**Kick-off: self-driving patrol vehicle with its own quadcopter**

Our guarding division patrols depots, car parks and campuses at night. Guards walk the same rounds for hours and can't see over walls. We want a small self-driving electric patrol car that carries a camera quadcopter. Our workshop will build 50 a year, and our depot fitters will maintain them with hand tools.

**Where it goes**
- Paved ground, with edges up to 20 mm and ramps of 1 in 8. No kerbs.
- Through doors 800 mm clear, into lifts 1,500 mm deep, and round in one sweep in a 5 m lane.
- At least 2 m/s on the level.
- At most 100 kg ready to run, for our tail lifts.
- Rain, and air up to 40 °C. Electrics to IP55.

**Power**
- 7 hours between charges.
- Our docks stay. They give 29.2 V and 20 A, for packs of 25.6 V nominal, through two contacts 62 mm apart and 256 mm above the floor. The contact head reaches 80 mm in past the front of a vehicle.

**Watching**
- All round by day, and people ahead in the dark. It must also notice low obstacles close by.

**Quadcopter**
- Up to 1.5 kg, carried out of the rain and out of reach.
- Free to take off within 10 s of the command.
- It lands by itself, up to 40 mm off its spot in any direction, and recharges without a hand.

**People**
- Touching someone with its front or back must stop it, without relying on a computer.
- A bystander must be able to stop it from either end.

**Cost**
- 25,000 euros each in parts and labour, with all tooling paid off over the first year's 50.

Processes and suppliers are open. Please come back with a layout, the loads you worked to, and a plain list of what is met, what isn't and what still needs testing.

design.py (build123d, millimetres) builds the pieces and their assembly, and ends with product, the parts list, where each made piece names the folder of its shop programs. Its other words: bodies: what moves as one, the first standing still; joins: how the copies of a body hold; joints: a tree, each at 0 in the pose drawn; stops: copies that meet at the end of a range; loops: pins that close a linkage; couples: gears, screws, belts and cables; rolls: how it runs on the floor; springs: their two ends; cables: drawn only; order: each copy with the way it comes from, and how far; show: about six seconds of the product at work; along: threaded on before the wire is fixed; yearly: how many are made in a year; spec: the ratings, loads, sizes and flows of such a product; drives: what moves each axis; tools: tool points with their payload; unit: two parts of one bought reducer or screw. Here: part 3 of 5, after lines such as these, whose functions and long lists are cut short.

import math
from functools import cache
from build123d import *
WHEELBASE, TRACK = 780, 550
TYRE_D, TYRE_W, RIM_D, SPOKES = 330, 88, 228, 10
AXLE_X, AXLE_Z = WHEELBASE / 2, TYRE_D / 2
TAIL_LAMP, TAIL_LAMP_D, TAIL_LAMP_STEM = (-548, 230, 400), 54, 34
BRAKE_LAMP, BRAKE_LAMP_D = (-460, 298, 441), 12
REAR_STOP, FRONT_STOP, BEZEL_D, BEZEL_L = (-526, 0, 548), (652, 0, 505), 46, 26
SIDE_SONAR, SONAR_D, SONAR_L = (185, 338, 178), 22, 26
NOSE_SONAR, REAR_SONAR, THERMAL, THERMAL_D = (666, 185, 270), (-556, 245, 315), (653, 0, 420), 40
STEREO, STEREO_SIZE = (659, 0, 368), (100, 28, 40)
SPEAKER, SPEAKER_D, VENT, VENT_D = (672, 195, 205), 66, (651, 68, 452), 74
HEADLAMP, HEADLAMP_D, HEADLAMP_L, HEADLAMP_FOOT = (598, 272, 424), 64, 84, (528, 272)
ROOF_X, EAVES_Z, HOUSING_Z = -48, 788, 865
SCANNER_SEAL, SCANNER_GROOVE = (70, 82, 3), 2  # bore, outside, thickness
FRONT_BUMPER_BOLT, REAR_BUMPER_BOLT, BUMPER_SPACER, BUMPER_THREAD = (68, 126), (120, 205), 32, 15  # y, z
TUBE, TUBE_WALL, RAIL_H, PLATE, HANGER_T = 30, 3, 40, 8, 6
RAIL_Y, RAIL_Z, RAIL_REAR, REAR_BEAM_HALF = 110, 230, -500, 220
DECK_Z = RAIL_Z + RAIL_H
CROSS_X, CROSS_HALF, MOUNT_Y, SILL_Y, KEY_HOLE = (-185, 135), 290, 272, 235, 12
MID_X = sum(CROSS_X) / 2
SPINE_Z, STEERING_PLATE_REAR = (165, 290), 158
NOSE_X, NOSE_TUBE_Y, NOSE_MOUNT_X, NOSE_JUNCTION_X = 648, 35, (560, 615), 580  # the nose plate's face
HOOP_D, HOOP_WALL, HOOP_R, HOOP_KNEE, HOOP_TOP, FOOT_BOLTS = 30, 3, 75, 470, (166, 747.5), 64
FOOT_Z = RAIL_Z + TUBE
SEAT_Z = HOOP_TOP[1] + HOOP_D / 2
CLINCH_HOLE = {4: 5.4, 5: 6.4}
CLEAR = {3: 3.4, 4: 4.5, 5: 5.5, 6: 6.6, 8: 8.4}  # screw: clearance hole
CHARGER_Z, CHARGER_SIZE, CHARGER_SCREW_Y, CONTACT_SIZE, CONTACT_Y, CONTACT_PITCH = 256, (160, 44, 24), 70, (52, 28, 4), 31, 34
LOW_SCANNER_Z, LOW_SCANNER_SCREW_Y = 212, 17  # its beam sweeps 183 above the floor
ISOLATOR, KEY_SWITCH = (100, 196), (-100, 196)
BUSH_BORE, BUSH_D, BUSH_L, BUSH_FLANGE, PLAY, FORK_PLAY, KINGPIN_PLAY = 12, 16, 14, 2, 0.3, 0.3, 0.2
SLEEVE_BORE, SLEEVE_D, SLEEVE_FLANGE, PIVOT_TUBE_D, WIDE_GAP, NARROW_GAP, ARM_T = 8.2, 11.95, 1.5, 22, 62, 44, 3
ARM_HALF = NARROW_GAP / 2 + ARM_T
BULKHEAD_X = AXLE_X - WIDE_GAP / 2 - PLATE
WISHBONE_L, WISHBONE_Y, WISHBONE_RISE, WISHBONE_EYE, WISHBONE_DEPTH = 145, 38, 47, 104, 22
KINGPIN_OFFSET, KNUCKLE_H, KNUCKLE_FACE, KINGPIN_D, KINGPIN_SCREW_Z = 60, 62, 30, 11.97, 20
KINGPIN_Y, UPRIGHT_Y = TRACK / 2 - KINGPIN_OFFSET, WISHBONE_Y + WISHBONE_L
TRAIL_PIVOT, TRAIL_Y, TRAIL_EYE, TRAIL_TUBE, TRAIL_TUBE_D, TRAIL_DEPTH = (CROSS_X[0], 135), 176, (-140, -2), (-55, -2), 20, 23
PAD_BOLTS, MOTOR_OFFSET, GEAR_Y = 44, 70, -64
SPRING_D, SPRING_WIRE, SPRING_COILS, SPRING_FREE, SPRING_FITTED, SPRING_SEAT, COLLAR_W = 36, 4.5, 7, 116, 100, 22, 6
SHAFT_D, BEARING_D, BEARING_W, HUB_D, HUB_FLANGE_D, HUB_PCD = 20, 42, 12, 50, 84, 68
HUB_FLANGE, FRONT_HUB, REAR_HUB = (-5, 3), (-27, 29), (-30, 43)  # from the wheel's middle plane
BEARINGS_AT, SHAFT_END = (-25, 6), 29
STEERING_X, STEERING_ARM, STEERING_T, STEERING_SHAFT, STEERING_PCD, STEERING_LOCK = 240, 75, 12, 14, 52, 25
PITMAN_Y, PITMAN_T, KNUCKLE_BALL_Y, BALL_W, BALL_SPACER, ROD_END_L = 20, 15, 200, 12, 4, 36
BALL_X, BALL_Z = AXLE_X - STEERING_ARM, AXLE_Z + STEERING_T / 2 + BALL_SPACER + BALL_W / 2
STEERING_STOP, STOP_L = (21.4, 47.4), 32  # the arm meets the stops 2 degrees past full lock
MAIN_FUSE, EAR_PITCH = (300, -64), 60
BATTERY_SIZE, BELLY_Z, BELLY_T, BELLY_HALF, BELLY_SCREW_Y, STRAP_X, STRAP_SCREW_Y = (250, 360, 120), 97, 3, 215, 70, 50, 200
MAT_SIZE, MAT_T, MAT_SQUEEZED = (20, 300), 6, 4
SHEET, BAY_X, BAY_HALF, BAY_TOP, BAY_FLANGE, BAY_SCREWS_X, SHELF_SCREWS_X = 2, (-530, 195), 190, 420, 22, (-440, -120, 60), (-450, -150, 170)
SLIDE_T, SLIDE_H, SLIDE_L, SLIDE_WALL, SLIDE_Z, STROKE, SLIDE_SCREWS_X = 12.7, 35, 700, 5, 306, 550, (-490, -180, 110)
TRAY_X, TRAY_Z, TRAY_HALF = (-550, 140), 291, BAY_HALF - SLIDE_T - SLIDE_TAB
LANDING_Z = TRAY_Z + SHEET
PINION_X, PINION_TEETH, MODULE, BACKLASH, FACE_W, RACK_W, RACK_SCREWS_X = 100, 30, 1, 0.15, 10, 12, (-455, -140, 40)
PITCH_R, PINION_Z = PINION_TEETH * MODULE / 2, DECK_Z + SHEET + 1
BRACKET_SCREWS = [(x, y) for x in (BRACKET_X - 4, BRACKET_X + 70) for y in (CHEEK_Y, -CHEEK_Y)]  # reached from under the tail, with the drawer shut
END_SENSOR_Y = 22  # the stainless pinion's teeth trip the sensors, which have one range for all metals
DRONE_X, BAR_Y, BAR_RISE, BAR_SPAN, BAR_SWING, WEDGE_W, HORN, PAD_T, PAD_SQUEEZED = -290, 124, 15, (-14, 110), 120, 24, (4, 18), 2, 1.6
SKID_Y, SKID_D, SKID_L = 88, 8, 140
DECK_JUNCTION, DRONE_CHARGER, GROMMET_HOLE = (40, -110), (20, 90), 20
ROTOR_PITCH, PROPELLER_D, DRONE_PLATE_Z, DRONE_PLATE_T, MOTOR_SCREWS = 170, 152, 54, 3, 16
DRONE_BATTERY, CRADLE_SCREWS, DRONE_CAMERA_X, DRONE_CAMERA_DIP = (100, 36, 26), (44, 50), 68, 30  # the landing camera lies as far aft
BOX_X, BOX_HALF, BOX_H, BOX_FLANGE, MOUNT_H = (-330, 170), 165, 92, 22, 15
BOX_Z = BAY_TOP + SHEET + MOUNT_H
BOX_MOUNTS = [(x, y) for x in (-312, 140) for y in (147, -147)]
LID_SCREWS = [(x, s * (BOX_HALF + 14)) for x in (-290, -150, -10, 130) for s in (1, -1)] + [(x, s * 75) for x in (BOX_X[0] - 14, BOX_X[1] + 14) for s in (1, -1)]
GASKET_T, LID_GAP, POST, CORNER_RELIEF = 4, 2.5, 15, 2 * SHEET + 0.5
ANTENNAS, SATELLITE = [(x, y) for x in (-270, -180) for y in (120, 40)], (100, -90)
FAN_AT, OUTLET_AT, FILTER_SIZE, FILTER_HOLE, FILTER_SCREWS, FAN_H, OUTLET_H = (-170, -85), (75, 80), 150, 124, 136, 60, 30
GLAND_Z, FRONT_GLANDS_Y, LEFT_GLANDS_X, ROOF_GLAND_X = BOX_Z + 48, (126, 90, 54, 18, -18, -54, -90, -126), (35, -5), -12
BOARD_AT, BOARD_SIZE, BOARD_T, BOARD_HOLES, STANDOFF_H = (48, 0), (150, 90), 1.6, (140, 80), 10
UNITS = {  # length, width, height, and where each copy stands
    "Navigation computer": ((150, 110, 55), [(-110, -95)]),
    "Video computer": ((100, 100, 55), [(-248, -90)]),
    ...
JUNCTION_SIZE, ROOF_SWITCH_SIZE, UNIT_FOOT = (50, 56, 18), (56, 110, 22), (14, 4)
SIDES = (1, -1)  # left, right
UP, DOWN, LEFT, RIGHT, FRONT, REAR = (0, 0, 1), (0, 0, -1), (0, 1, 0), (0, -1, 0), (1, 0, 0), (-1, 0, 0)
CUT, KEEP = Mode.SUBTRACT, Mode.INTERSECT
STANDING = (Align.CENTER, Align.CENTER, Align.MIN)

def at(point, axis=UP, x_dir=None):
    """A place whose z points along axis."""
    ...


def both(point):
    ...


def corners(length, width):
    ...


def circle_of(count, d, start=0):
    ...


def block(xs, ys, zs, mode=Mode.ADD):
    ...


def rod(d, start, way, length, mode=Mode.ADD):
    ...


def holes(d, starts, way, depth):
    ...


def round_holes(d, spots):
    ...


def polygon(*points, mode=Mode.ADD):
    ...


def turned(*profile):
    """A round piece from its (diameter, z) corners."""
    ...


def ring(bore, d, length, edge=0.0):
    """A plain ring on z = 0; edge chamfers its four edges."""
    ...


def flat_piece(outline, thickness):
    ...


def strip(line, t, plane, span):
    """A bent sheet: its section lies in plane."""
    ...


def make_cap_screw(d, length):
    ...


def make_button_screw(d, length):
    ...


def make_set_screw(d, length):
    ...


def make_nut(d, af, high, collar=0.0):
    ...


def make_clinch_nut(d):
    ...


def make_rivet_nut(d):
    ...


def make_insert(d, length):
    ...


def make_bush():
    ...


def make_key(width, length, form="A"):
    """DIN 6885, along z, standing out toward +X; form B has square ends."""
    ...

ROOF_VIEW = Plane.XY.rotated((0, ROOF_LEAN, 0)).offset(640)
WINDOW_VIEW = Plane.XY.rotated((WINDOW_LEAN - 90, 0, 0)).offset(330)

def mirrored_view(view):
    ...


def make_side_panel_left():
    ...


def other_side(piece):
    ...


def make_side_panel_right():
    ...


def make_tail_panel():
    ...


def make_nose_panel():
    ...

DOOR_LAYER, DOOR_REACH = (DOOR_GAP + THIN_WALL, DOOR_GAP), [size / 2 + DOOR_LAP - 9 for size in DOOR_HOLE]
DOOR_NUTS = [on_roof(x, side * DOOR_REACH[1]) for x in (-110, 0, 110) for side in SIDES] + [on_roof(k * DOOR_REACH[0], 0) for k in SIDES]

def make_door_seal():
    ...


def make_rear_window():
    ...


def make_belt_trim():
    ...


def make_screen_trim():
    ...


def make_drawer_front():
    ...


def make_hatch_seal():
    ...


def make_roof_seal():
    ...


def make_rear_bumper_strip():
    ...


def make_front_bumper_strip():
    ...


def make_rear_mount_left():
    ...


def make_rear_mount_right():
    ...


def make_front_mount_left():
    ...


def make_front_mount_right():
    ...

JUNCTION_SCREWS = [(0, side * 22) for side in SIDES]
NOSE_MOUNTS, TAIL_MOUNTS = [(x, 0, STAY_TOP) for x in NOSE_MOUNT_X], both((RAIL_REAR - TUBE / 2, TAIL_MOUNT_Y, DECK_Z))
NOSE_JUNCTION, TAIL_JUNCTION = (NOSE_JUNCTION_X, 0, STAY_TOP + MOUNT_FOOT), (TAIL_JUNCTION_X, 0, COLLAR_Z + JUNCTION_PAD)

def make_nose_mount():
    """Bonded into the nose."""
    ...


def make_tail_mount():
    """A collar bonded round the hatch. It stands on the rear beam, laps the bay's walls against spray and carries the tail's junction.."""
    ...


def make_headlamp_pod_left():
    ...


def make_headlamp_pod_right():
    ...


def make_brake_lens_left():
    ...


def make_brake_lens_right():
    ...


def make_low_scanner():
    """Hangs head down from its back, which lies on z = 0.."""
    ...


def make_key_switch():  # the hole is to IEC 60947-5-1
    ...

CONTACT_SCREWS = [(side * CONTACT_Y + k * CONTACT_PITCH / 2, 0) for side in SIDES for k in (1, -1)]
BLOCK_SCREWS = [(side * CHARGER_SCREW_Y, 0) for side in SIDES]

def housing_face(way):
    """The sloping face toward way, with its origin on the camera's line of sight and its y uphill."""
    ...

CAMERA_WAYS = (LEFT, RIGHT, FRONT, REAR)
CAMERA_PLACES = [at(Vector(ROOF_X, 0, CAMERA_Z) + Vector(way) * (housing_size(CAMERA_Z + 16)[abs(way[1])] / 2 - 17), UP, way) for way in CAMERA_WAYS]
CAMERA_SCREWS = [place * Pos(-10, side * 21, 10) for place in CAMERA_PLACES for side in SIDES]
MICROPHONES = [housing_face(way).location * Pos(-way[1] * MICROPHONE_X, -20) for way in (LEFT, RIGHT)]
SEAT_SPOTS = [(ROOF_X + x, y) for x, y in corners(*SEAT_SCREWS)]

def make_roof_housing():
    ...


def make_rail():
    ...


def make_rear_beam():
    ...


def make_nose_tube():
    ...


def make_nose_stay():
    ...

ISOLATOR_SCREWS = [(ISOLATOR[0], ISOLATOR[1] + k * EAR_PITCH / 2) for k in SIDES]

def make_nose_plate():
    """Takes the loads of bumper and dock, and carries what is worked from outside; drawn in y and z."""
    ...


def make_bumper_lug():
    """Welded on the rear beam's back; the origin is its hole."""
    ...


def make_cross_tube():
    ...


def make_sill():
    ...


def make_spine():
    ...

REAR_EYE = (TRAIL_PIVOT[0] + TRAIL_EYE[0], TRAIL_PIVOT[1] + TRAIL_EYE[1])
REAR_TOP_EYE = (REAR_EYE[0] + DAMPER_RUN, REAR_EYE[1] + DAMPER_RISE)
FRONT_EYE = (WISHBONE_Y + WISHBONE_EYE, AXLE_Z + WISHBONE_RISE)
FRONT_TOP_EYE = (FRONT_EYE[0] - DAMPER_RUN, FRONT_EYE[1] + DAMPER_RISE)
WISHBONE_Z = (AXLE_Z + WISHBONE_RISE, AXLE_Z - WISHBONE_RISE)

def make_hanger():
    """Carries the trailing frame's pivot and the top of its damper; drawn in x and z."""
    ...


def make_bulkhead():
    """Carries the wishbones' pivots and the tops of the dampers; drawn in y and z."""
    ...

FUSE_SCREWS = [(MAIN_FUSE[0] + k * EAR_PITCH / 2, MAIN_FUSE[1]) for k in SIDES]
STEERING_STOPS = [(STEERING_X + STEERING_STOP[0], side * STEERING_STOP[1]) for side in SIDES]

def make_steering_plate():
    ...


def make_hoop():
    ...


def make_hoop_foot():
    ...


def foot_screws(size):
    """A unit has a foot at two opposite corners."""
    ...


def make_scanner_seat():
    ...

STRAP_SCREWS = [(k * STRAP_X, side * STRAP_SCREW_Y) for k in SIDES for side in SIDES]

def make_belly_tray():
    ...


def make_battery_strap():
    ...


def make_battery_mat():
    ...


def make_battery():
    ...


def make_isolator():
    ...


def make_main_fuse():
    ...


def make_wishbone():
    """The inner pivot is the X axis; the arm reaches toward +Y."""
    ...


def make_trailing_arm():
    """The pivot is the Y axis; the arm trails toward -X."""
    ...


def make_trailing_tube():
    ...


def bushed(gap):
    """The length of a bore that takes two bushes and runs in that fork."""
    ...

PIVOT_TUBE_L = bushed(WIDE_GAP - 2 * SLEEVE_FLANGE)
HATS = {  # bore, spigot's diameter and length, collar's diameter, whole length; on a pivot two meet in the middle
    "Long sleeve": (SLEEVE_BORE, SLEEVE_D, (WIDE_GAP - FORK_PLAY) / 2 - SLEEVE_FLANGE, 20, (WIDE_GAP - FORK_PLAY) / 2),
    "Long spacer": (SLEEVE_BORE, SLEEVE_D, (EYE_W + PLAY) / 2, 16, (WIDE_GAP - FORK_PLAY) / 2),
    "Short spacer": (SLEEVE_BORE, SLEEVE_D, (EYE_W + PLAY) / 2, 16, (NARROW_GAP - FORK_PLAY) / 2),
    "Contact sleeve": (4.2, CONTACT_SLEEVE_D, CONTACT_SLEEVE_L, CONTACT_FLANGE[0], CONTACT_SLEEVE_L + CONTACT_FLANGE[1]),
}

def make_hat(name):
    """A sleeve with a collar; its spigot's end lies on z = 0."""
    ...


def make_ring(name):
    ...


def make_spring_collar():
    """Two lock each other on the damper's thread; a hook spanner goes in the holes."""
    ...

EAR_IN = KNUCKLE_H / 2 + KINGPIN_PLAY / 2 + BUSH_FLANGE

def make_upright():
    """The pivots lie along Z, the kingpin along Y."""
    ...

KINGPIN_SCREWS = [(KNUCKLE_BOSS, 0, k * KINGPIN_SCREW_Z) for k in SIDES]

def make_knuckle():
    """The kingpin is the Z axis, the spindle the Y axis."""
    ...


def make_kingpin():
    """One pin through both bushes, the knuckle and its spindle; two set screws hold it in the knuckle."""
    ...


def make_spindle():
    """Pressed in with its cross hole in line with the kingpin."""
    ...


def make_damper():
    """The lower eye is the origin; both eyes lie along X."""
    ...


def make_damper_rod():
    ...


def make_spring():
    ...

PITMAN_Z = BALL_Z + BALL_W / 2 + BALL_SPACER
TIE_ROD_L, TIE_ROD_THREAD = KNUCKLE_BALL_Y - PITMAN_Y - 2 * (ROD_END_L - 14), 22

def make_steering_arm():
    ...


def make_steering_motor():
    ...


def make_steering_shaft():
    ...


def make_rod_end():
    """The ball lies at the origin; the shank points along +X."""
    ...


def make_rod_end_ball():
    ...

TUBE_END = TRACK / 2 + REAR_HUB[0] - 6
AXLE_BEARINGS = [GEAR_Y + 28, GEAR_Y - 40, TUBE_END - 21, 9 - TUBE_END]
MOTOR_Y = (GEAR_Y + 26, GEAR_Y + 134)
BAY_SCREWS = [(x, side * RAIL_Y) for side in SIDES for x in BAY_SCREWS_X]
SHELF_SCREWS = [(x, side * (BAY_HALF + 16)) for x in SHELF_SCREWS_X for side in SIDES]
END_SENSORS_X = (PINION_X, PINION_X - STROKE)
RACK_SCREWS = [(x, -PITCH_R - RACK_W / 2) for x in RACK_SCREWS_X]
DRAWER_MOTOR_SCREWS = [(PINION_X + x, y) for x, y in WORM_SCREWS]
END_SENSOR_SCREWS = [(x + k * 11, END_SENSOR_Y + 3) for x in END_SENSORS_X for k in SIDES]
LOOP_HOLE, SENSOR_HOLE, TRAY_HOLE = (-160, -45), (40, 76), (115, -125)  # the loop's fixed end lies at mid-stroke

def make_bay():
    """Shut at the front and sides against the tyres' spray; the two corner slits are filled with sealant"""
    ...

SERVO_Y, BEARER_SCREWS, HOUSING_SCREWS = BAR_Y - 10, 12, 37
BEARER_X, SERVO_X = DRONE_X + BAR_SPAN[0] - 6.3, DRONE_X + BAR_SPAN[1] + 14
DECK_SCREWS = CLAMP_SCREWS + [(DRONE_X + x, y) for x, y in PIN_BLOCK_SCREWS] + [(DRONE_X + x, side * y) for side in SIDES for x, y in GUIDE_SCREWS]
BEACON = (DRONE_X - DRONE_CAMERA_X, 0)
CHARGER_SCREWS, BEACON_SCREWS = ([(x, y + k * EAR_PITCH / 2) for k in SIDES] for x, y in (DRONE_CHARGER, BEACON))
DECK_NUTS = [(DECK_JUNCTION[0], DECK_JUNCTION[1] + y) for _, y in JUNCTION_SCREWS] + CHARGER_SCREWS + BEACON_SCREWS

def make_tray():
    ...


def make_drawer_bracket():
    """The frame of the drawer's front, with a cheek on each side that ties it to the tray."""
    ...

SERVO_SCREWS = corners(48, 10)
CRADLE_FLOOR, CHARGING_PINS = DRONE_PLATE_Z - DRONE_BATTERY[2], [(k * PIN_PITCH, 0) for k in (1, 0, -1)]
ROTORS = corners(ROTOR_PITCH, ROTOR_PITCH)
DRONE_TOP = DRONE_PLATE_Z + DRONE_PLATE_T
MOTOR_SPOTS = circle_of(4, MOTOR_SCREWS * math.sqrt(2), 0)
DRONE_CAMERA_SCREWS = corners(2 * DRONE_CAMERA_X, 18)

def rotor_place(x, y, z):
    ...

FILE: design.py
def make_undercarriage():
    length, width, height = DRONE_BATTERY
    with BuildPart() as cradle:
        block((-length / 2 - 2.3, length / 2 + 2.3), (-width / 2 - 2.3, width / 2 + 2.3), (CRADLE_FLOOR - 2, DRONE_PLATE_Z))
        for x, y in corners(*CRADLE_SCREWS):
            rod(10, (x, y * 0.98, DRONE_PLATE_Z - 16), UP, 16)
        with BuildSketch(*(Plane.YZ.offset(k * 42) for k in SIDES)):
            for side in SIDES:
                polygon((side * 19, DRONE_PLATE_Z - 4), (side * 19, DRONE_PLATE_Z - 17), (side * (SKID_Y - 2), 2.5), (side * (SKID_Y + 1), 6.5))
        extrude(amount=2.5, both=True)
        for side in SIDES:
            rod(SKID_D, (-SKID_L / 2, side * SKID_Y, SKID_D / 2), FRONT, SKID_L)
        block((-length / 2 - 0.3, length / 2 + 0.3), (-width / 2 - 0.3, width / 2 + 0.3), (CRADLE_FLOOR, DRONE_PLATE_Z), CUT)
        block((-18, 18), (-12, 12), (0, CRADLE_FLOOR), CUT)  # the charging pins reach the battery here
        holes(2.4, [(x, y, DRONE_PLATE_Z) for x, y in corners(*CRADLE_SCREWS)], DOWN, 12)
    return cradle.part


def make_drone_battery():
    with BuildPart() as battery:
        Box(*DRONE_BATTERY, align=STANDING)
        fillet(battery.edges().filter_by(Axis.X), 3)
    return battery.part


def make_canopy():
    with BuildPart() as canopy:
        add(turned((54, 0), (58, 0), (58, 24), (44, 36), (0, 36), (0, 34), (43, 34), (54, 23)))
        for x, y in corners(*CRADLE_SCREWS):
            block((x * 0.7, x * 1.2), (y * 0.8, y * 1.18), (0, 3))
        holes(3.3, [(x, y, 0) for x, y in corners(*CRADLE_SCREWS)], UP, 3)
        for way in (FRONT, REAR, LEFT, RIGHT):
            rod(12, (way[0] * 24, way[1] * 24, 8), way, 8, CUT)  # leads and cooling air
        holes(6, [(0, 0, 30)], UP, 8)
    return canopy.part


def make_flight_controller():
    """Flight controller over its four-in-one speed controller, on the 30.5 mm square."""
    with BuildPart() as stack:
        for z in (0, 12):
            block((-18, 18), (-18, 18), (z, z + 5))
        for x, y in corners(30.5, 30.5):
            rod(5, (x, y, 5), UP, 7)
    return stack.part


def make_drone_receiver():
    return turned((0, 0), (40, 0), (40, 7), (32, 11), (0, 11))


def make_drone_camera():
    dip = math.radians(DRONE_CAMERA_DIP)
    with BuildPart() as camera:
        block((-12, 12), (-20, 20), (-24, 0))
        for side in SIDES:
            rod(14, (6, side * 10, -12), (math.cos(dip), 0, -math.sin(dip)), 16)
        holes(3, [(0, y, 0) for _, y in DRONE_CAMERA_SCREWS[:2]], DOWN, 7)
    return camera.part


def make_landing_camera():
    """Looks straight down for the deck's beacon, beside its range finder."""
    with BuildPart() as camera:
        block((-11, 11), (-16, 16), (-14, 0))
        for side in SIDES:
            rod(11, (0, side * 8, -14), DOWN, 6)
        holes(3, [(0, y, 0) for _, y in DRONE_CAMERA_SCREWS[:2]], DOWN, 7)
    return camera.part


def make_rotor_guard():
    """+X points away from the drone's middle."""
    inside = PROPELLER_D / 2 + 5
    with BuildPart() as guard:
        Cylinder(16, 2, align=STANDING)
        with BuildSketch(*(Plane.XZ.rotated((0, 0, angle)) for angle in (-75, 0, 75))):
            polygon((15, 0), (18, 0), (inside + 2, 19), (inside + 2, 23), (inside - 3, 21), (18, 4), (15, 2))
        extrude(amount=2.5, both=True)
        with Locations((0, 0, 19)):
            add(ring(2 * inside, 2 * inside + 4.4, 12))
        holes(3.3, [(x, y, 0) for x, y in MOTOR_SPOTS], UP, 2)
    return guard.part


def make_drone_motor():
    with BuildPart() as stator:
        add(turned((0, 0), (29, 0), (29, 5), (23, 5), (23, 16), (4.1, 16), (4.1, 8.1), (7.2, 8.1), (7.2, 5.9), (0, 5.9)))
        holes(3, [(x, y, 0) for x, y in MOTOR_SPOTS], UP, 4.5)
    return stator.part


def make_motor_bell():
    return turned((0, 6), (7, 6), (7, 8), (4, 8), (4, 16.1), (23.6, 16.1), (23.6, 5.6), (28, 5.6), (28, 17), (18, 19), (5, 19), (5, 33), (0, 33))


@cache
def make_propeller_ccw():
    pitch, tip = 100, PROPELLER_D / 2
    with BuildPart() as blade:
        for r, chord, thick in ((4, 7, 3), (12, 9, 2.2), (24, 14, 1.6), (44, 17, 1.3), (64, 13, 1), (tip, 5, 0.7)):
            lean = min(math.degrees(math.atan(pitch / (math.tau * r))), 30)
            with BuildSketch(Plane(origin=(r, 0, 3.5), x_dir=LEFT, z_dir=FRONT)):
                Ellipse(chord / 2, thick / 2, rotation=lean)
        loft(ruled=True)
    with BuildPart() as propeller:
        Cylinder(6.5, 7, align=STANDING)
        with PolarLocations(0, 2):
            add(blade.part)
        Cylinder(2.52, 7, align=STANDING, mode=CUT)
    return propeller.part


def make_propeller_cw():
    return other_side(make_propeller_ccw())


# ---------------------------------------------------------------- control box

BOX_FLOOR, BOX_TOP = BOX_Z + SHEET, BOX_Z + BOX_H
GLANDS = [*(((BOX_X[1], y, GLAND_Z), FRONT) for y in FRONT_GLANDS_Y), *(((x, BOX_HALF, GLAND_Z), LEFT) for x in LEFT_GLANDS_X), ((ROOF_GLAND_X, -BOX_HALF, GLAND_Z), RIGHT)]
BOARD_POSTS = [(a * BOARD_HOLES[0] / 2, b * BOARD_HOLES[1] / 2) for a in (1, 0, -1) for b in SIDES]
STANDOFFS = [(BOARD_AT[0] + x, BOARD_AT[1] + y) for x, y in BOARD_POSTS]
UNIT_SCREWS = [(x + a, y + b) for size, places in UNITS.values() for x, y in places for a, b in foot_screws(size)]
HOOD_SCREWS = [(x + a, y + b) for x, y in (FAN_AT, OUTLET_AT) for a, b in corners(FILTER_SCREWS, FILTER_SCREWS)]


def make_control_box():
    floor, top = BOX_Z + SHEET / 2, BOX_TOP - SHEET / 2
    hat = lambda a, b: [(a - BOX_FLANGE, top), (a + SHEET / 2, top), (a + SHEET / 2, floor), (b - SHEET / 2, floor), (b - SHEET / 2, top), (b + BOX_FLANGE, top)]
    with BuildPart() as box:
        add(strip(hat(-BOX_HALF, BOX_HALF), SHEET, Plane.YZ, (BOX_X[0] + CORNER_RELIEF, BOX_X[1] - CORNER_RELIEF)))
        add(strip(hat(*BOX_X), SHEET, Plane.XZ, (CORNER_RELIEF - BOX_HALF, BOX_HALF - CORNER_RELIEF)))
        for d, spots in ((CLINCH_HOLE[4], UNIT_SCREWS), (CLEAR[5], BOX_MOUNTS), (4.2, STANDOFFS)):
            holes(d, [(x, y, BOX_Z) for x, y in spots], UP, SHEET)
        holes(CLINCH_HOLE[4], [(x, y, BOX_TOP) for x, y in LID_SCREWS], DOWN, SHEET)
        for spot, way in GLANDS:
            rod(16.4, spot, tuple(-w for w in way), SHEET, CUT)
    return box.part


def make_box_post():
    """Welded into an open corner of the box, from the floor to the gasket."""
    with BuildPart() as post:
        Box(POST, POST, BOX_H, align=STANDING)
    return post.part


def lid_outline(hole):
    with BuildSketch() as outline:
        with Locations((sum(BOX_X) / 2, 0)):
            RectangleRounded(BOX_X[1] - BOX_X[0] + 2 * BOX_FLANGE, 2 * (BOX_HALF + BOX_FLANGE), 10)
        round_holes(hole, LID_SCREWS)
    return outline.sketch


def make_box_lid():
    with BuildSketch() as outline:
        add(lid_outline(5))
        round_holes(CLINCH_HOLE[5], ANTENNAS)
        round_holes(8, [SATELLITE])
        round_holes(CLEAR[4], HOOD_SCREWS)
        with Locations(FAN_AT, OUTLET_AT):
            RectangleRounded(FILTER_HOLE, FILTER_HOLE, 6, mode=CUT)
    return flat_piece(outline.sketch, SHEET)


def make_box_gasket():
    with BuildSketch() as outline:
        add(lid_outline(7.6))  # grips the lid's spacers
        with Locations((sum(BOX_X) / 2, 0)):
            RectangleRounded(BOX_X[1] - BOX_X[0], 2 * BOX_HALF, 6, mode=CUT)
    return flat_piece(outline.sketch, GASKET_T)


def make_rubber_mount():
    return turned((0, -6), (5, -6), (5, 0), (20, 0), (20, MOUNT_H), (5, MOUNT_H), (5, MOUNT_H - 8), (0, MOUNT_H - 8))


def make_antenna():
    return turned((0, -8), (5, -8), (5, 0), (14, 0), (13, 18), (9, 24), (8, 88), (0, 90))


def hood(high):
    """A louvred hood on the lid; its filter mat and gasket are left out"""
    with BuildPart() as cover:
        Box(FILTER_SIZE, FILTER_SIZE, high, align=STANDING)
        fillet(cover.edges().filter_by(Axis.Z), 4)
        Box(FILTER_HOLE, FILTER_HOLE, high - 3, align=STANDING, mode=CUT)
        with Locations(*((0, 0, high - drop) for drop in (7, 14, 21))):
            Box(FILTER_SIZE, FILTER_HOLE - 10, 5, mode=CUT)
            Box(FILTER_HOLE - 10, FILTER_SIZE, 5, mode=CUT)
        holes(4, [(x, y, 0) for x, y in corners(FILTER_SCREWS, FILTER_SCREWS)], UP, 8)
    return cover.part


def make_fan():
    """Blows filtered air down on the computers' fins."""
    with BuildPart() as fan:
        add(hood(FAN_H))
        with BuildSketch(Plane.XY.offset(4)):
            Rectangle(FILTER_HOLE, FILTER_HOLE)
            Circle(FILTER_HOLE / 2 - 3, mode=CUT)
            Circle(22)
            with PolarLocations(40.5, 7):
                Rectangle(40, 4)
        extrude(amount=25)
    return fan.part


def make_outlet_filter():
    return hood(OUTLET_H)


def cased(size, finned=False):
    """A bought unit with its sockets on top, screwed down from above at its two feet."""
    length, width, height = size
    with BuildPart() as unit:
        Box(length, width, height, align=STANDING)
        fillet(unit.edges().filter_by(Axis.Z), 3)
        if finned:
            with Locations((0, 0, height)):
                with GridLocations(8, 1, int(length // 8) - 3, 1):
                    Box(4, width - 32, 10, mode=CUT)
        with Locations(*((x, y, UNIT_FOOT[1]) for x, y in foot_screws(size))):
            Box(UNIT_FOOT[0], UNIT_FOOT[0], height, align=STANDING, mode=CUT)
        holes(CLEAR[4], [(x, y, 0) for x, y in foot_screws(size)], UP, UNIT_FOOT[1])
    return unit.part


@cache
def make_unit(name):
    return cased(UNITS[name][0], name.endswith(("computer", " V", "controller")))


def make_roof_switch():
    return cased(ROOF_SWITCH_SIZE)


def make_junction():
    length, width, height = JUNCTION_SIZE
    with BuildPart() as junction:
        Box(length, width, 5, align=STANDING)
        Box(length, width - 24, height, align=STANDING)
        holes(CLEAR[4], [(x, y, 0) for x, y in JUNCTION_SCREWS], UP, 5)
    return junction.part


def make_safety_board():
    with BuildSketch() as outline:
        Rectangle(*BOARD_SIZE)
        round_holes(3.2, BOARD_POSTS)
    return flat_piece(outline.sketch, BOARD_T)


# ---------------------------------------------------------------- where each copy stands; left before right, front before rear

FLIP, HERE = Rot(180, 0, 0), [Pos()]


def on(z, spots, way=UP):
    return [at((x, y, z), way) for x, y in spots]


def each(places, *shifts):
    return [place * shift for place in places for shift in shifts]


def both_ends(places, reach):
    return each(places, Pos(0, 0, reach), FLIP * Pos(0, 0, reach))


def outward(point):
    return [at(spot, (0, side, 0)) for side, spot in zip(SIDES, both(point))]


# The middle of each pivot; z runs along its bolt, toward the head.
WISHBONE_PIVOTS = [at((AXLE_X, side * WISHBONE_Y, z), REAR) for side in SIDES for z in WISHBONE_Z]
UPRIGHT_PIVOTS = [at((AXLE_X, side * UPRIGHT_Y, z), REAR) for side in SIDES for z in WISHBONE_Z]
TRAIL_PIVOTS = outward((TRAIL_PIVOT[0], TRAIL_Y, TRAIL_PIVOT[1]))
TOP_EYES = [at(spot, REAR) for spot in both((AXLE_X, *FRONT_TOP_EYE))] + outward((REAR_TOP_EYE[0], TRAIL_Y, REAR_TOP_EYE[1]))
LOWER_EYES = [at(spot, REAR) for spot in both((AXLE_X, *FRONT_EYE))] + outward((REAR_EYE[0], TRAIL_Y, REAR_EYE[1]))
DAMPER_WAYS = [(top.position - low.position).normalized() for top, low in zip(TOP_EYES, LOWER_EYES)]
DAMPERS = [at(low.position, tuple(way), FRONT if k < 2 else LEFT) for k, (low, way) in enumerate(zip(LOWER_EYES, DAMPER_WAYS))]
BULKHEAD_BOLTS = both_ends(WISHBONE_PIVOTS + TOP_EYES[:2], WIDE_GAP / 2 + PLATE)
HANGER_BOLTS = both_ends(TRAIL_PIVOTS + TOP_EYES[2:], WIDE_GAP / 2 + HANGER_T)
CHANNEL_BOLTS = both_ends(UPRIGHT_PIVOTS + LOWER_EYES, ARM_HALF)

KINGPINS = [Pos(spot) for spot in both((AXLE_X, KINGPIN_Y, AXLE_Z))]
FRONT_WHEELS, REAR_WHEELS = (outward((x, TRACK / 2, AXLE_Z)) for x in (AXLE_X, -AXLE_X))
WHEELS = FRONT_WHEELS + REAR_WHEELS
AXLE_BEARING_PLACES = [at((-AXLE_X, AXLE_BEARINGS[k], AXLE_Z), LEFT) for k in (0, 2, 1, 3)]
BEARINGS = each(FRONT_WHEELS, *(Pos(0, 0, z) for z in BEARINGS_AT))
DRIVE_MOTOR = at((MOTOR_OFFSET - AXLE_X, MOTOR_Y[0], AXLE_Z), LEFT)
BALLS = [Pos(BALL_X, side * y, BALL_Z) * Rot(0, 0, side * turn) for side in SIDES for y, turn in ((PITMAN_Y, 90), (KNUCKLE_BALL_Y, -90))]
BALL_BOLTS = both_ends(BALLS, BALL_W / 2)  # top and bottom of each ball; the inner balls hang under their arm
TIE_RODS = outward((BALL_X, PITMAN_Y + ROD_END_L - 14, BALL_Z))
HOOP_BOLTS = [(ROOF_X + k * FOOT_BOLTS / 2, side * SILL_Y) for side in SIDES for k in SIDES]
BELLY_SCREWS = [(x, side * BELLY_SCREW_Y) for x in CROSS_X for side in SIDES]
STRAP_SPOTS = [(MID_X + x, y) for x, y in STRAP_SCREWS]
BODY_MOUNTS = [(x, side * MOUNT_Y, RAIL_Z) for x in CROSS_X[::-1] for side in SIDES] + NOSE_MOUNTS + TAIL_MOUNTS
JUNCTIONS = [Pos(NOSE_JUNCTION), Pos(TAIL_JUNCTION), Pos(*DECK_JUNCTION, LANDING_Z)]
ROOF_SWITCH = Pos(ROOF_X, 0, SEAT_Z + PLATE)
NOSE_FACE, NOSE_BACK = at((NOSE_X, 0, 0), FRONT), NOSE_X - HANGER_T
BUMPER_BOLTS = [at(spot, REAR) for spot in both((NOSE_BACK, *FRONT_BUMPER_BOLT))] + [at(spot, FRONT) for spot in both((RAIL_REAR - TUBE, *REAR_BUMPER_BOLT))]
SLIDES = [Pos(0, BAY_HALF, SLIDE_Z) * FLIP, Pos(0, -BAY_HALF, SLIDE_Z)]
BAR_Z = LANDING_Z + BAR_RISE
SERVOS = [Pos(SERVO_X, SERVO_Y, BAR_Z), Pos(SERVO_X, -SERVO_Y, BAR_Z) * FLIP]
DRONE = Pos(DRONE_X, 0, LANDING_Z)
GUARDS = [DRONE * rotor_place(x, y, DRONE_TOP) for x, y in ROTORS]
DRONE_MOTORS, PROPELLERS = each(GUARDS, Pos(0, 0, 2)), each(GUARDS, Pos(0, 0, 21) * Rot(0, 0, 90))
LID_Z = BOX_TOP + LID_GAP + SHEET
STOPS = [at(FRONT_STOP, FRONT), at(REAR_STOP, REAR)]
CHARGER_PLACE = NOSE_FACE * Pos(0, CHARGER_Z, CHARGER_SIZE[2])
SCANNER = Pos(ROOF_X, 0, HOUSING_Z)

PLACES = {
    # frame
    "Rail": [Pos(0, side * RAIL_Y, RAIL_Z + RAIL_H / 2) for side in SIDES],
    "Rear beam": [Pos(RAIL_REAR - TUBE / 2, 0, RAIL_Z + RAIL_H / 2) * Rot(0, 0, 90)],
    "Cross tube": [Pos(x, 0, RAIL_Z - TUBE / 2) * Rot(0, 0, 90) for x in CROSS_X],
    "Sill": [Pos(0, side * SILL_Y, RAIL_Z + TUBE / 2) for side in SIDES],
    "Spine": [Pos(AXLE_X, 0, z) for z in SPINE_Z],
    "Hanger": [Pos(0, side * (TRAIL_Y + k * (WIDE_GAP + HANGER_T) / 2) + HANGER_T / 2, 0) * Rot(90, 0, 0) for side in SIDES for k in SIDES],
    "Bulkhead": [at((x, 0, 0), FRONT) for x in (AXLE_X + WIDE_GAP / 2, BULKHEAD_X)],
    "Steering plate": [Pos(0, 0, RAIL_Z - PLATE)],
    "Nose tube": [Pos(0, side * NOSE_TUBE_Y, SPINE_Z[0]) for side in SIDES],
    "Nose stay": [Pos(0, 0, SPINE_Z[1])],
    "Nose plate": [NOSE_FACE * Pos(0, 0, -HANGER_T)],
    "Bumper lug": each(BUMPER_BOLTS[2:], Pos(0, 0, -HANGER_T)),
    "Bumper spacer": each(BUMPER_BOLTS, FLIP * Pos(0, 0, HANGER_T)),
    "Bumper bolt": BUMPER_BOLTS,
    "Bay rivet nut": on(DECK_Z, BAY_SCREWS),
    "Belly rivet nut": on(RAIL_Z - TUBE, BELLY_SCREWS, DOWN),
    "Hoop rivet nut": on(FOOT_Z, HOOP_BOLTS),
    "Hoop": [Pos(ROOF_X, 0, 0)],
    "Hoop foot": [Pos(spot) for spot in both((ROOF_X, SILL_Y, FOOT_Z))],
    "Scanner seat": [Pos(ROOF_X, 0, SEAT_Z)],
    "Hoop bolt": on(FOOT_Z + PLATE, HOOP_BOLTS),
    "Belly tray": [Pos(MID_X, 0, 0)],
    "Belly screw": on(RAIL_Z - TUBE - BELLY_T, BELLY_SCREWS, DOWN),
    "Battery mat": [Pos(MID_X + k * STRAP_X, 0, BELLY_Z + BELLY_T) for k in SIDES],
    "Battery": [Pos(MID_X, 0, BELLY_Z + BELLY_T + MAT_SQUEEZED)],
    "Battery strap": [Pos(MID_X + k * STRAP_X, 0, BELLY_Z + BELLY_T) for k in SIDES],
    "Strap nut": on(BELLY_Z, STRAP_SPOTS, DOWN),
    "Strap screw": on(BELLY_Z + BELLY_T + SHEET, STRAP_SPOTS),
    "Isolator": [at((NOSE_BACK, *ISOLATOR), REAR, UP)],
    "Main fuse": on(RAIL_Z, [MAIN_FUSE]),
    "Switch screw": on(RAIL_Z + 4, FUSE_SCREWS) + [at((NOSE_BACK - 4, *spot), REAR) for spot in ISOLATOR_SCREWS],
    "Key switch": [NOSE_FACE * Pos(*KEY_SWITCH)],
    "Key switch ring": [at((NOSE_BACK, *KEY_SWITCH), REAR)],
    "Low scanner": [NOSE_FACE * Pos(0, LOW_SCANNER_Z)],
    "Low scanner screw": [at(spot, REAR) for spot in both((NOSE_BACK, LOW_SCANNER_SCREW_Y, LOW_SCANNER_Z))],
    "Junction": JUNCTIONS,

    "Junction screw": each(JUNCTIONS, *on(5, JUNCTION_SCREWS)),
    "Junction insert": each(JUNCTIONS[:2], *on(0, JUNCTION_SCREWS)),
    "Roof switch": [ROOF_SWITCH],
    "Roof switch screw": each([ROOF_SWITCH], *on(UNIT_FOOT[1], foot_screws(ROOF_SWITCH_SIZE))),
    # suspension
    "Wishbone": [Pos(pivot.position) * turn for pivot, turn in zip(WISHBONE_PIVOTS, (Rot(0, 0, 0), Rot(0, 180, 0), Rot(0, 0, 180), FLIP))],
    "Trailing arm": [Pos(pivot.position) for pivot in TRAIL_PIVOTS],
    "Trailing tube": [at((TRAIL_PIVOT[0] + TRAIL_TUBE[0], ARM_HALF - TRAIL_Y, TRAIL_PIVOT[1] + TRAIL_TUBE[1]), LEFT)],
    "Pivot tube": each(WISHBONE_PIVOTS + TRAIL_PIVOTS, Pos(0, 0, -PIVOT_TUBE_L / 2)),
    "Arm bush": both_ends(WISHBONE_PIVOTS + TRAIL_PIVOTS, PIVOT_TUBE_L / 2),
    "Upright bush": both_ends(UPRIGHT_PIVOTS, bushed(NARROW_GAP) / 2),
    "Kingpin bush": both_ends(KINGPINS, -EAR_IN),
    "Long sleeve": both_ends(WISHBONE_PIVOTS + TRAIL_PIVOTS, 0),
    "Short sleeve": each(UPRIGHT_PIVOTS, Pos(0, 0, (FORK_PLAY - NARROW_GAP) / 2)),
    "Long spacer": both_ends(TOP_EYES, 0),
    "Short spacer": both_ends(LOWER_EYES, 0),
    "Bulkhead bolt": BULKHEAD_BOLTS[::2],
    "Bulkhead nut": BULKHEAD_BOLTS[1::2],
    "Hanger bolt": HANGER_BOLTS[::2],
    "Hanger nut": HANGER_BOLTS[1::2],
    "Channel bolt": CHANNEL_BOLTS[::2],
    "Channel nut": CHANNEL_BOLTS[1::2],
    "Damper": DAMPERS,
    "Damper rod": DAMPERS,
    "Spring": each(DAMPERS, Pos(0, 0, SPRING_SEAT)),
    "Spring collar": each(DAMPERS, *(Pos(0, 0, SPRING_SEAT + SPRING_FITTED + k * COLLAR_W) for k in (0, 1))),
    "Upright": [at((AXLE_X, side * UPRIGHT_Y, AXLE_Z), (side, 0, 0), (0, side, 0)) for side in SIDES],
    "Knuckle": [KINGPINS[0], KINGPINS[1] * FLIP],
    "Kingpin": KINGPINS,
    "Kingpin screw": each(KINGPINS, *(at((KINGPIN_D / 2 + 10, y, z), FRONT) for _, y, z in KINGPIN_SCREWS)),
    "Spindle": outward((AXLE_X, KINGPIN_Y, AXLE_Z)),
    # steering
    "Steering motor": [Pos(STEERING_X, 0, RAIL_Z)],
    "Steering shaft": [Pos(STEERING_X, 0, RAIL_Z)],
    "Steering motor screw": on(RAIL_Z - PLATE, [(STEERING_X + x, y) for x, y in circle_of(4, STEERING_PCD, 45)], DOWN),
    "Steering key": [Pos(STEERING_X + STEERING_SHAFT / 2 - 3, 0, PITMAN_Z + (PITMAN_T + 0.5) / 2)],
    "Steering arm": [Pos(STEERING_X, 0, PITMAN_Z)],
    "Steering washer": on(PITMAN_Z, [(STEERING_X, 0)], DOWN),
    "Steering screw": on(PITMAN_Z - 1.5, [(STEERING_X, 0)], DOWN),
    "Steering stop": on(RAIL_Z - PLATE, STEERING_STOPS, DOWN),
    "Steering stop screw": on(RAIL_Z - PLATE - STOP_L, STEERING_STOPS, DOWN),
    "Rod end": BALLS,
    "Rod end ball": BALLS,
    "Ball screw": [BALL_BOLTS[k] for k in (1, 2, 5, 6)],
    "Ball spacer": [BALL_BOLTS[k] for k in (0, 3, 4, 7)],
    "Tie rod": TIE_RODS,
    "Tie rod nut": each(TIE_RODS, Pos(0, 0, 14), Pos(0, 0, TIE_ROD_L - 18)),
    # wheels
    "Tyre": WHEELS,
    "Rim": WHEELS,
    "Wheel screw": each(WHEELS, *on(HUB_FLANGE[0], circle_of(SPOKES // 2, HUB_PCD), DOWN)),
    "Front hub": FRONT_WHEELS,
    "Hub bearing inner": BEARINGS,
    "Hub bearing outer": BEARINGS,
    "Wheel spacer": each(FRONT_WHEELS, Pos(0, 0, KNUCKLE_FACE - KINGPIN_OFFSET)),
    "Bearing spacer": each(FRONT_WHEELS, Pos(0, 0, BEARINGS_AT[0] + BEARING_W)),
    "Spindle washer": each(FRONT_WHEELS, Pos(0, 0, BEARINGS_AT[1] + BEARING_W)),
    "Spindle nut": each(FRONT_WHEELS, Pos(0, 0, BEARINGS_AT[1] + BEARING_W + 3)),
    "Hub cap": each(FRONT_WHEELS, Pos(0, 0, FRONT_HUB[1])),
    "Rear hub": REAR_WHEELS,
    "Hub key": each(REAR_WHEELS, Pos(SHAFT_D / 2 - 3.5, 0, 0)),
    "Hub washer": each(REAR_WHEELS, Pos(0, 0, SHAFT_END + 1)),
    "Hub screw": each(REAR_WHEELS, Pos(0, 0, SHAFT_END + 5)),
    # transaxle
    "Transaxle": [Pos(-AXLE_X, 0, AXLE_Z)],
    "Long half shaft": REAR_WHEELS[:1],
    "Short half shaft": REAR_WHEELS[1:],
    "Differential": [at((-AXLE_X, GEAR_Y, AXLE_Z), LEFT)],
    "Axle bearing inner": AXLE_BEARING_PLACES,
    "Axle bearing outer": AXLE_BEARING_PLACES,
    "Axle seal": outward((-AXLE_X, TUBE_END - 7, AXLE_Z)),
    "Wheel encoder": outward((-AXLE_X, TRAIL_Y - 42, AXLE_Z)),
    "Drive motor": [DRIVE_MOTOR],
    "Drive rotor": [DRIVE_MOTOR],
    "Brake": [DRIVE_MOTOR * Pos(0, 0, MOTOR_Y[1] - MOTOR_Y[0])],
    "Pad bolt": on(TRAIL_PIVOT[1] - TRAIL_DEPTH, [(x - AXLE_X, y) for x, y in corners(PAD_BOLTS, 2 * TRAIL_Y)], DOWN),
    # bay and drawer
    "Bay screw": on(DECK_Z + SHEET, BAY_SCREWS),
    "Bay nut": on(BAY_TOP - SHEET, SHELF_SCREWS, DOWN) + on(DECK_Z, END_SENSOR_SCREWS + RACK_SCREWS, DOWN),
    "Shelf": [Pos(0, 0, BAY_TOP)],
    "Shelf screw": on(BAY_TOP + SHEET, SHELF_SCREWS),
    "Grommet": [Pos(*LOOP_HOLE, DECK_Z), Pos(*SENSOR_HOLE, DECK_Z), Pos(*TRAY_HOLE, TRAY_Z)],
    "Slide": SLIDES,
    "Slide runner": SLIDES,
    "Slide screw": [place for x in SLIDE_SCREWS_X for place in outward((x, BAY_HALF + SHEET, SLIDE_Z + 6))],
    "Runner screw": each([place for x in SLIDE_SCREWS_X for place in outward((x + 15, TRAY_HALF - SHEET, SLIDE_Z))], FLIP),
    "Drawer motor": [Pos(PINION_X, 0, LANDING_Z) * FLIP],
    "Drawer shaft": [Pos(PINION_X, 0, LANDING_Z) * FLIP],
    "Drawer motor screw": on(TRAY_Z, DRAWER_MOTOR_SCREWS, DOWN),
    "Pinion": [Pos(PINION_X, 0, PINION_Z)],
    "Pinion screw": [at((PINION_X + 9, 0, PINION_Z + FACE_W + 3.5), FRONT)],
    "Rack": [Pos(0, -PITCH_R, DECK_Z + SHEET)],
    "Rack screw": on(DECK_Z + SHEET + FACE_W, RACK_SCREWS),
    "End sensor": [Pos(x, END_SENSOR_Y, DECK_Z + SHEET) for x in END_SENSORS_X],
    "End sensor screw": on(DECK_Z + SHEET + 9, END_SENSOR_SCREWS),
    "Bracket insert": on(LANDING_Z, BRACKET_SCREWS, DOWN),
    "Bracket screw": on(TRAY_Z, BRACKET_SCREWS, DOWN),
    "Clamp bar left": [Pos(DRONE_X, BAR_Y, BAR_Z)],
    "Clamp bar right": [Pos(DRONE_X, -BAR_Y, BAR_Z)],
    "Clamp pad": [Pos(spot) for spot in both((DRONE_X, SKID_Y, LANDING_Z + SKID_D + PAD_SQUEEZED - PAD_T))],
    "Bar bearer": [Pos(spot) for spot in both((BEARER_X, BAR_Y, LANDING_Z))],
    "Servo housing": [Pos(spot) for spot in both((SERVO_X, SERVO_Y, LANDING_Z))],
    "Servo": SERVOS,
    "Servo output": [at(spot, REAR) for spot in both((SERVO_X, BAR_Y, BAR_Z))],
    "Servo screw": each(SERVOS, *(at((2.5, y, z), FRONT) for y, z in SERVO_SCREWS)),
    "Pin block": [DRONE],
    "Charging pin": each([DRONE], *on(0, CHARGING_PINS)),
    "Landing guide": [DRONE, DRONE * Rot(0, 0, 180)],
    "Beacon": [Pos(*BEACON, LANDING_Z) * Rot(0, 0, 90)],
    "Beacon screw": on(LANDING_Z + 5, BEACON_SCREWS),
    "Deck screw": on(TRAY_Z, DECK_SCREWS, DOWN),
    "Deck nut": on(TRAY_Z, DECK_NUTS, DOWN),
    "Drone charger": [Pos(*DRONE_CHARGER, LANDING_Z) * Rot(0, 0, 90)],
    "Charger screw": on(LANDING_Z + 5, CHARGER_SCREWS),
    # quadcopter
    "Drone frame": [DRONE * Pos(0, 0, DRONE_PLATE_Z)],
    "Undercarriage": [DRONE],
    "Drone battery": [DRONE * Pos(0, 0, CRADLE_FLOOR)],
    "Flight controller": [DRONE * Pos(0, 0, DRONE_TOP)],
    "Canopy": [DRONE * Pos(0, 0, DRONE_TOP)],
    "Canopy screw": each([DRONE], *on(DRONE_TOP + 3, corners(*CRADLE_SCREWS))),
    "Drone receiver": [DRONE * Pos(0, 0, DRONE_TOP + 36)],
    "Drone camera": [DRONE * Pos(DRONE_CAMERA_X, 0, DRONE_PLATE_Z)],
    "Landing camera": [DRONE * Pos(-DRONE_CAMERA_X, 0, DRONE_PLATE_Z)],
    "Drone camera screw": each([DRONE], *on(DRONE_TOP, DRONE_CAMERA_SCREWS)),
    "Rotor guard": GUARDS,
    "Drone motor": DRONE_MOTORS,
    "Motor bell": DRONE_MOTORS,
    "Drone motor screw": each(GUARDS, *on(-DRONE_PLATE_T, MOTOR_SPOTS, DOWN)),
    "Propeller cw": PROPELLERS[::3],
    "Propeller ccw": PROPELLERS[1:3],
    "Propeller nut": each(PROPELLERS, Pos(0, 0, 7)),
    # control box
    "Rubber mount": on(BAY_TOP + SHEET, BOX_MOUNTS),
    "Mount nut": on(BAY_TOP, BOX_MOUNTS, DOWN),
    "Mount screw": on(BOX_FLOOR, BOX_MOUNTS),
    **{name: on(BOX_FLOOR, spots) for name, (_, spots) in UNITS.items()},
    "Unit nut": on(BOX_Z, UNIT_SCREWS, DOWN),
    "Unit screw": on(BOX_FLOOR + UNIT_FOOT[1], UNIT_SCREWS),
    "Standoff": on(BOX_Z, STANDOFFS),
    "Safety board": on(BOX_Z + STANDOFF_H, [BOARD_AT]),
    "Board screw": on(BOX_Z + STANDOFF_H + BOARD_T, STANDOFFS),
    "Gland": [at(spot, way) for spot, way in GLANDS],
    "Gland nut": [at(spot, way) * FLIP * Pos(0, 0, SHEET) for spot, way in GLANDS],
    "Box post": on(BOX_Z, [(sum(BOX_X) / 2 + x, y) for x, y in corners(*(size + POST - 2 * CORNER_RELIEF for size in (BOX_X[1] - BOX_X[0], 2 * BOX_HALF)))]),
    "Box gasket": [Pos(0, 0, BOX_TOP - (GASKET_T - LID_GAP) / 2)],  # drawn free, about the middle of its gap
    "Lid spacer": on(BOX_TOP, LID_SCREWS),
    "Box lid": [Pos(0, 0, BOX_TOP + LID_GAP)],
    "Lid nut": on(BOX_TOP - SHEET, LID_SCREWS, DOWN),
    "Lid screw": on(LID_Z, LID_SCREWS),
    "Antenna": on(LID_Z, ANTENNAS),
    "Antenna nut": on(LID_Z - SHEET, ANTENNAS, DOWN),
    "Satellite antenna": [Pos(*SATELLITE, LID_Z)],
    "Fan": [Pos(*FAN_AT, LID_Z)],
    "Outlet filter": [Pos(*OUTLET_AT, LID_Z)],
    "Fan screw": on(LID_Z - SHEET, HOOD_SCREWS, DOWN),
    # body
    "Roof panel": [ROOF_VIEW.location],
    "Service door": [ROOF_VIEW.location],
    "Door nut": DOOR_NUTS,
    "Door screw": each(DOOR_NUTS, Pos(0, 0, DOOR_LAYER[0] + 0.1)),  # on the paint
    "Side window left": [WINDOW_VIEW.location],
    "Side window right": [mirrored_view(WINDOW_VIEW).location],
    "Window trim left": [WINDOW_VIEW.location],
    "Window trim right": [mirrored_view(WINDOW_VIEW).location],
    "Mount insert": [at(spot, DOWN) for spot in BODY_MOUNTS],
    "Body screw": [at(spot, DOWN) * Pos(0, 0, TUBE_WALL) for spot in BODY_MOUNTS],
    "Headlamp": [at(spot, FRONT) for spot in both(HEADLAMP)],
    "Brake lamp": outward(BRAKE_LAMP),
    "Tail lamp": [at(spot, REAR) for spot in both(TAIL_LAMP)],
    "Stop bezel": STOPS,
    "Stop button": STOPS,
    "Stop button ring": each(STOPS, FLIP * Pos(0, 0, 4)),
    "Sonar": [at(spot, FRONT) for spot in both(NOSE_SONAR)] + outward(SIDE_SONAR),
    "Speaker": [at(spot, FRONT) for spot in both(SPEAKER)],
    "Thermal camera": [at(THERMAL, FRONT)],
    "Stereo camera": [at(STEREO, FRONT)],
    "Rear sonar": [at(spot, REAR) for spot in both(REAR_SONAR)],
    "Vent fan": [at(spot, FRONT) for spot in both(VENT)],
    "Charger block": [CHARGER_PLACE],
    "Charge contact": [CHARGER_PLACE * Pos(side * CONTACT_Y, 0, 0) for side in SIDES],
    "Contact screw": each([CHARGER_PLACE], *on(CONTACT_SIZE[2], CONTACT_SCREWS)),
    "Contact sleeve": each([CHARGER_PLACE], *on(0, CONTACT_SCREWS, DOWN)),
    "Contact nut": each([CHARGER_PLACE], *on(-HATS["Contact sleeve"][-1], CONTACT_SCREWS, DOWN)),  # a cable's lug goes between it and the brass sleeve
    "Terminal nut": each([CHARGER_PLACE], *on(-HATS["Contact sleeve"][-1] - 3.2, CONTACT_SCREWS, DOWN)),
    "Block screw": each([CHARGER_PLACE], *on(0, BLOCK_SCREWS)),
    # roof
    "Housing screw": on(SEAT_Z + PLATE + 8, SEAT_SPOTS),
    "Hole plug": on(HOUSING_Z, SEAT_SPOTS),
    "Camera plate": [housing_face(LEFT).location * Pos(0, 0, SHEET) * Rot(0, 180, 0), housing_face(RIGHT).location],
    "Camera window": [housing_face(way).location for way in CAMERA_WAYS],
    "Camera": CAMERA_PLACES,
    "Camera screw": each(CAMERA_SCREWS, FLIP),
    "Microphone": MICROPHONES,
    "Scanner": [SCANNER],
    "Scanner head": [SCANNER],
    "Scanner seal": [SCANNER * Pos(0, 0, -SCANNER_GROOVE)],
    "Scanner washer": [SCANNER * FLIP * Pos(0, 0, 5)],
    "Scanner screw": [SCANNER * FLIP * Pos(0, 0, 6.6)],
}

if __name__ == "__main__":
    assembly = Compound(children=[
        Pos() * make_side_panel_left(),  # Side panel left-1
        Pos() * make_side_panel_right(),  # Side panel right-1
        Pos() * make_tail_panel(),  # Tail panel-1
        Pos() * make_nose_panel(),  # Nose panel-1
        Pos() * make_drawer_front(),  # Drawer front-1
        Pos() * make_rear_window(),  # Rear window-1
        Pos() * make_belt_trim(),  # Belt trim-1
        Pos() * make_screen_trim(),  # Screen trim-1
        Pos() * make_roof_housing(),  # Roof housing-1
        Pos() * make_headlamp_pod_left(),  # Headlamp pod left-1
        Pos() * make_headlamp_pod_right(),  # Headlamp pod right-1
        Pos() * make_front_mount_left(),  # Front mount left-1
        Pos() * make_front_mount_right(),  # Front mount right-1
        Pos() * make_rear_mount_left(),  # Rear mount left-1
        Pos() * make_rear_mount_right(),  # Rear mount right-1
        Pos() * make_nose_mount(),  # Nose mount-1
        Pos() * make_tail_mount(),  # Tail mount-1
        Pos() * make_drawer_bracket(),  # Drawer bracket-1
        Pos() * make_brake_lens_left(),  # Brake lens left-1
        Pos() * make_brake_lens_right(),  # Brake lens right-1
        Pos() * make_tray(),  # Tray-1
        Pos() * make_bay(),  # Bay-1
        Pos() * make_control_box(),  # Control box-1
        Pos() * make_hatch_seal(),  # Hatch seal-1
        Pos() * make_roof_seal(),  # Roof seal-1
        Pos() * make_door_seal(),  # Door seal-1
        Pos() * make_rear_bumper_strip(),  # Rear bumper strip-1
        Pos() * make_front_bumper_strip(),  # Front bumper strip-1
        *[place * make_rail() for place in PLACES["Rail"]],  # Rail
        PLACES["Rear beam"][0] * make_rear_beam(),  # Rear beam-1
        *[place * make_cross_tube() for place in PLACES["Cross tube"]],  # Cross tube
        *[place * make_sill() for place in PLACES["Sill"]],  # Sill
        *[place * make_spine() for place in PLACES["Spine"]],  # Spine
        *[place * make_hanger() for place in PLACES["Hanger"]],  # Hanger
        *[place * make_bulkhead() for place in PLACES["Bulkhead"]],  # Bulkhead
        PLACES["Steering plate"][0] * make_steering_plate(),  # Steering plate-1
        *[place * make_nose_tube() for place in PLACES["Nose tube"]],  # Nose tube
        PLACES["Nose stay"][0] * make_nose_stay(),  # Nose stay-1
        PLACES["Nose plate"][0] * make_nose_plate(),  # Nose plate-1
        *[place * make_bumper_lug() for place in PLACES["Bumper lug"]],  # Bumper lug
        *[place * make_ring("Bumper spacer") for place in PLACES["Bumper spacer"]],  # Bumper spacer
        *[place * make_cap_screw(8, 50) for place in PLACES["Bumper bolt"]],  # Bumper bolt
        *[place * make_rivet_nut(5) for place in PLACES["Bay rivet nut"]],  # Bay rivet nut
        *[place * make_rivet_nut(6) for place in PLACES["Belly rivet nut"]],  # Belly rivet nut
        *[place * make_rivet_nut(8) for place in PLACES["Hoop rivet nut"]],  # Hoop rivet nut
        PLACES["Hoop"][0] * make_hoop(),  # Hoop-1
        *[place * make_hoop_foot() for place in PLACES["Hoop foot"]],  # Hoop foot
        PLACES["Scanner seat"][0] * make_scanner_seat(),  # Scanner seat-1
        *[place * make_cap_screw(8, 25) for place in PLACES["Hoop bolt"]],  # Hoop bolt
        PLACES["Belly tray"][0] * make_belly_tray(),  # Belly tray-1
        *[place * make_cap_screw(6, 16) for place in PLACES["Belly screw"]],  # Belly screw
        *[place * make_battery_mat() for place in PLACES["Battery mat"]],  # Battery mat
        PLACES["Battery"][0] * make_battery(),  # Battery-1
        *[place * make_battery_strap() for place in PLACES["Battery strap"]],  # Battery strap
        *[place * make_clinch_nut(5) for place in PLACES["Strap nut"]],  # Strap nut
        *[place * make_button_screw(5, 8) for place in PLACES["Strap screw"]],  # Strap screw
        PLACES["Isolator"][0] * make_isolator(),  # Isolator-1
        PLACES["Main fuse"][0] * make_main_fuse(),  # Main fuse-1
        *[place * make_button_screw(4, 12) for place in PLACES["Switch screw"]],  # Switch screw
        PLACES["Key switch"][0] * make_key_switch(),  # Key switch-1
        PLACES["Key switch ring"][0] * ring(22, 30, 5),  # Key switch ring-1
        PLACES["Low scanner"][0] * make_low_scanner(),  # Low scanner-1
        *[place * make_button_screw(4, 12) for place in PLACES["Low scanner screw"]],  # Low scanner screw
        *[place * make_junction() for place in PLACES["Junction"]],  # Junction
        *[place * make_button_screw(4, 12) for place in PLACES["Junction screw"]],  # Junction screw
        *[place * make_insert(4, 8) for place in PLACES["Junction insert"]],  # Junction insert
        PLACES["Roof switch"][0] * make_roof_switch(),  # Roof switch-1
        *[place * make_button_screw(4, 10) for place in PLACES["Roof switch screw"]],  # Roof switch screw
        *[place * make_wishbone() for place in PLACES["Wishbone"]],  # Wishbone
        *[place * make_trailing_arm() for place in PLACES["Trailing arm"]],  # Trailing arm
        PLACES["Trailing tube"][0] * make_trailing_tube(),  # Trailing tube-1
        *[place * make_ring("Pivot tube") for place in PLACES["Pivot tube"]],  # Pivot tube
        *[place * make_bush() for place in PLACES["Arm bush"]],  # Arm bush
        *[place * make_bush() for place in PLACES["Upright bush"]],  # Upright bush
        *[place * make_bush() for place in PLACES["Kingpin bush"]],  # Kingpin bush
        *[place * make_hat("Long sleeve") for place in PLACES["Long sleeve"]],  # Long sleeve
        *[place * make_ring("Short sleeve") for place in PLACES["Short sleeve"]],  # Short sleeve
        *[place * make_hat("Long spacer") for place in PLACES["Long spacer"]],  # Long spacer
        *[place * make_hat("Short spacer") for place in PLACES["Short spacer"]],  # Short spacer
        *[place * make_cap_screw(8, 90) for place in PLACES["Bulkhead bolt"]],  # Bulkhead bolt
        *[place * make_nut(8, 13, 6.8, 2.4) for place in PLACES["Bulkhead nut"]],  # Bulkhead nut
        *[place * make_cap_screw(8, 85) for place in PLACES["Hanger bolt"]],  # Hanger bolt
        *[place * make_nut(8, 13, 6.8, 2.4) for place in PLACES["Hanger nut"]],  # Hanger nut
        *[place * make_cap_screw(8, 65) for place in PLACES["Channel bolt"]],  # Channel bolt
        *[place * make_nut(8, 13, 6.8, 2.4) for place in PLACES["Channel nut"]],  # Channel nut
        *[place * make_damper() for place in PLACES["Damper"]],  # Damper
        *[place * make_damper_rod() for place in PLACES["Damper rod"]],  # Damper rod
        *[place * make_spring() for place in PLACES["Spring"]],  # Spring
        *[place * make_spring_collar() for place in PLACES["Spring collar"]],  # Spring collar
        *[place * make_upright() for place in PLACES["Upright"]],  # Upright
        *[place * make_knuckle() for place in PLACES["Knuckle"]],  # Knuckle
        *[place * make_kingpin() for place in PLACES["Kingpin"]],  # Kingpin
        *[place * make_set_screw(6, 10) for place in PLACES["Kingpin screw"]],  # Kingpin screw
        *[place * make_spindle() for place in PLACES["Spindle"]],  # Spindle
        PLACES["Steering motor"][0] * make_steering_motor(),  # Steering motor-1
        PLACES["Steering shaft"][0] * make_steering_shaft(),  # Steering shaft-1
        *[place * make_cap_screw(5, 16) for place in PLACES["Steering motor screw"]],  # Steering motor screw
        PLACES["Steering key"][0] * make_key(5, 14, "B"),  # Steering key-1
        PLACES["Steering arm"][0] * make_steering_arm(),  # Steering arm-1
        PLACES["Steering washer"][0] * ring(5.3, 20, 1.5),  # Steering washer-1
        PLACES["Steering screw"][0] * make_cap_screw(5, 12),  # Steering screw-1
        *[place * make_ring("Steering stop") for place in PLACES["Steering stop"]],  # Steering stop
        *[place * make_cap_screw(8, 40) for place in PLACES["Steering stop screw"]],  # Steering stop screw
        *[place * make_rod_end() for place in PLACES["Rod end"]],  # Rod end
        *[place * make_rod_end_ball() for place in PLACES["Rod end ball"]],  # Rod end ball
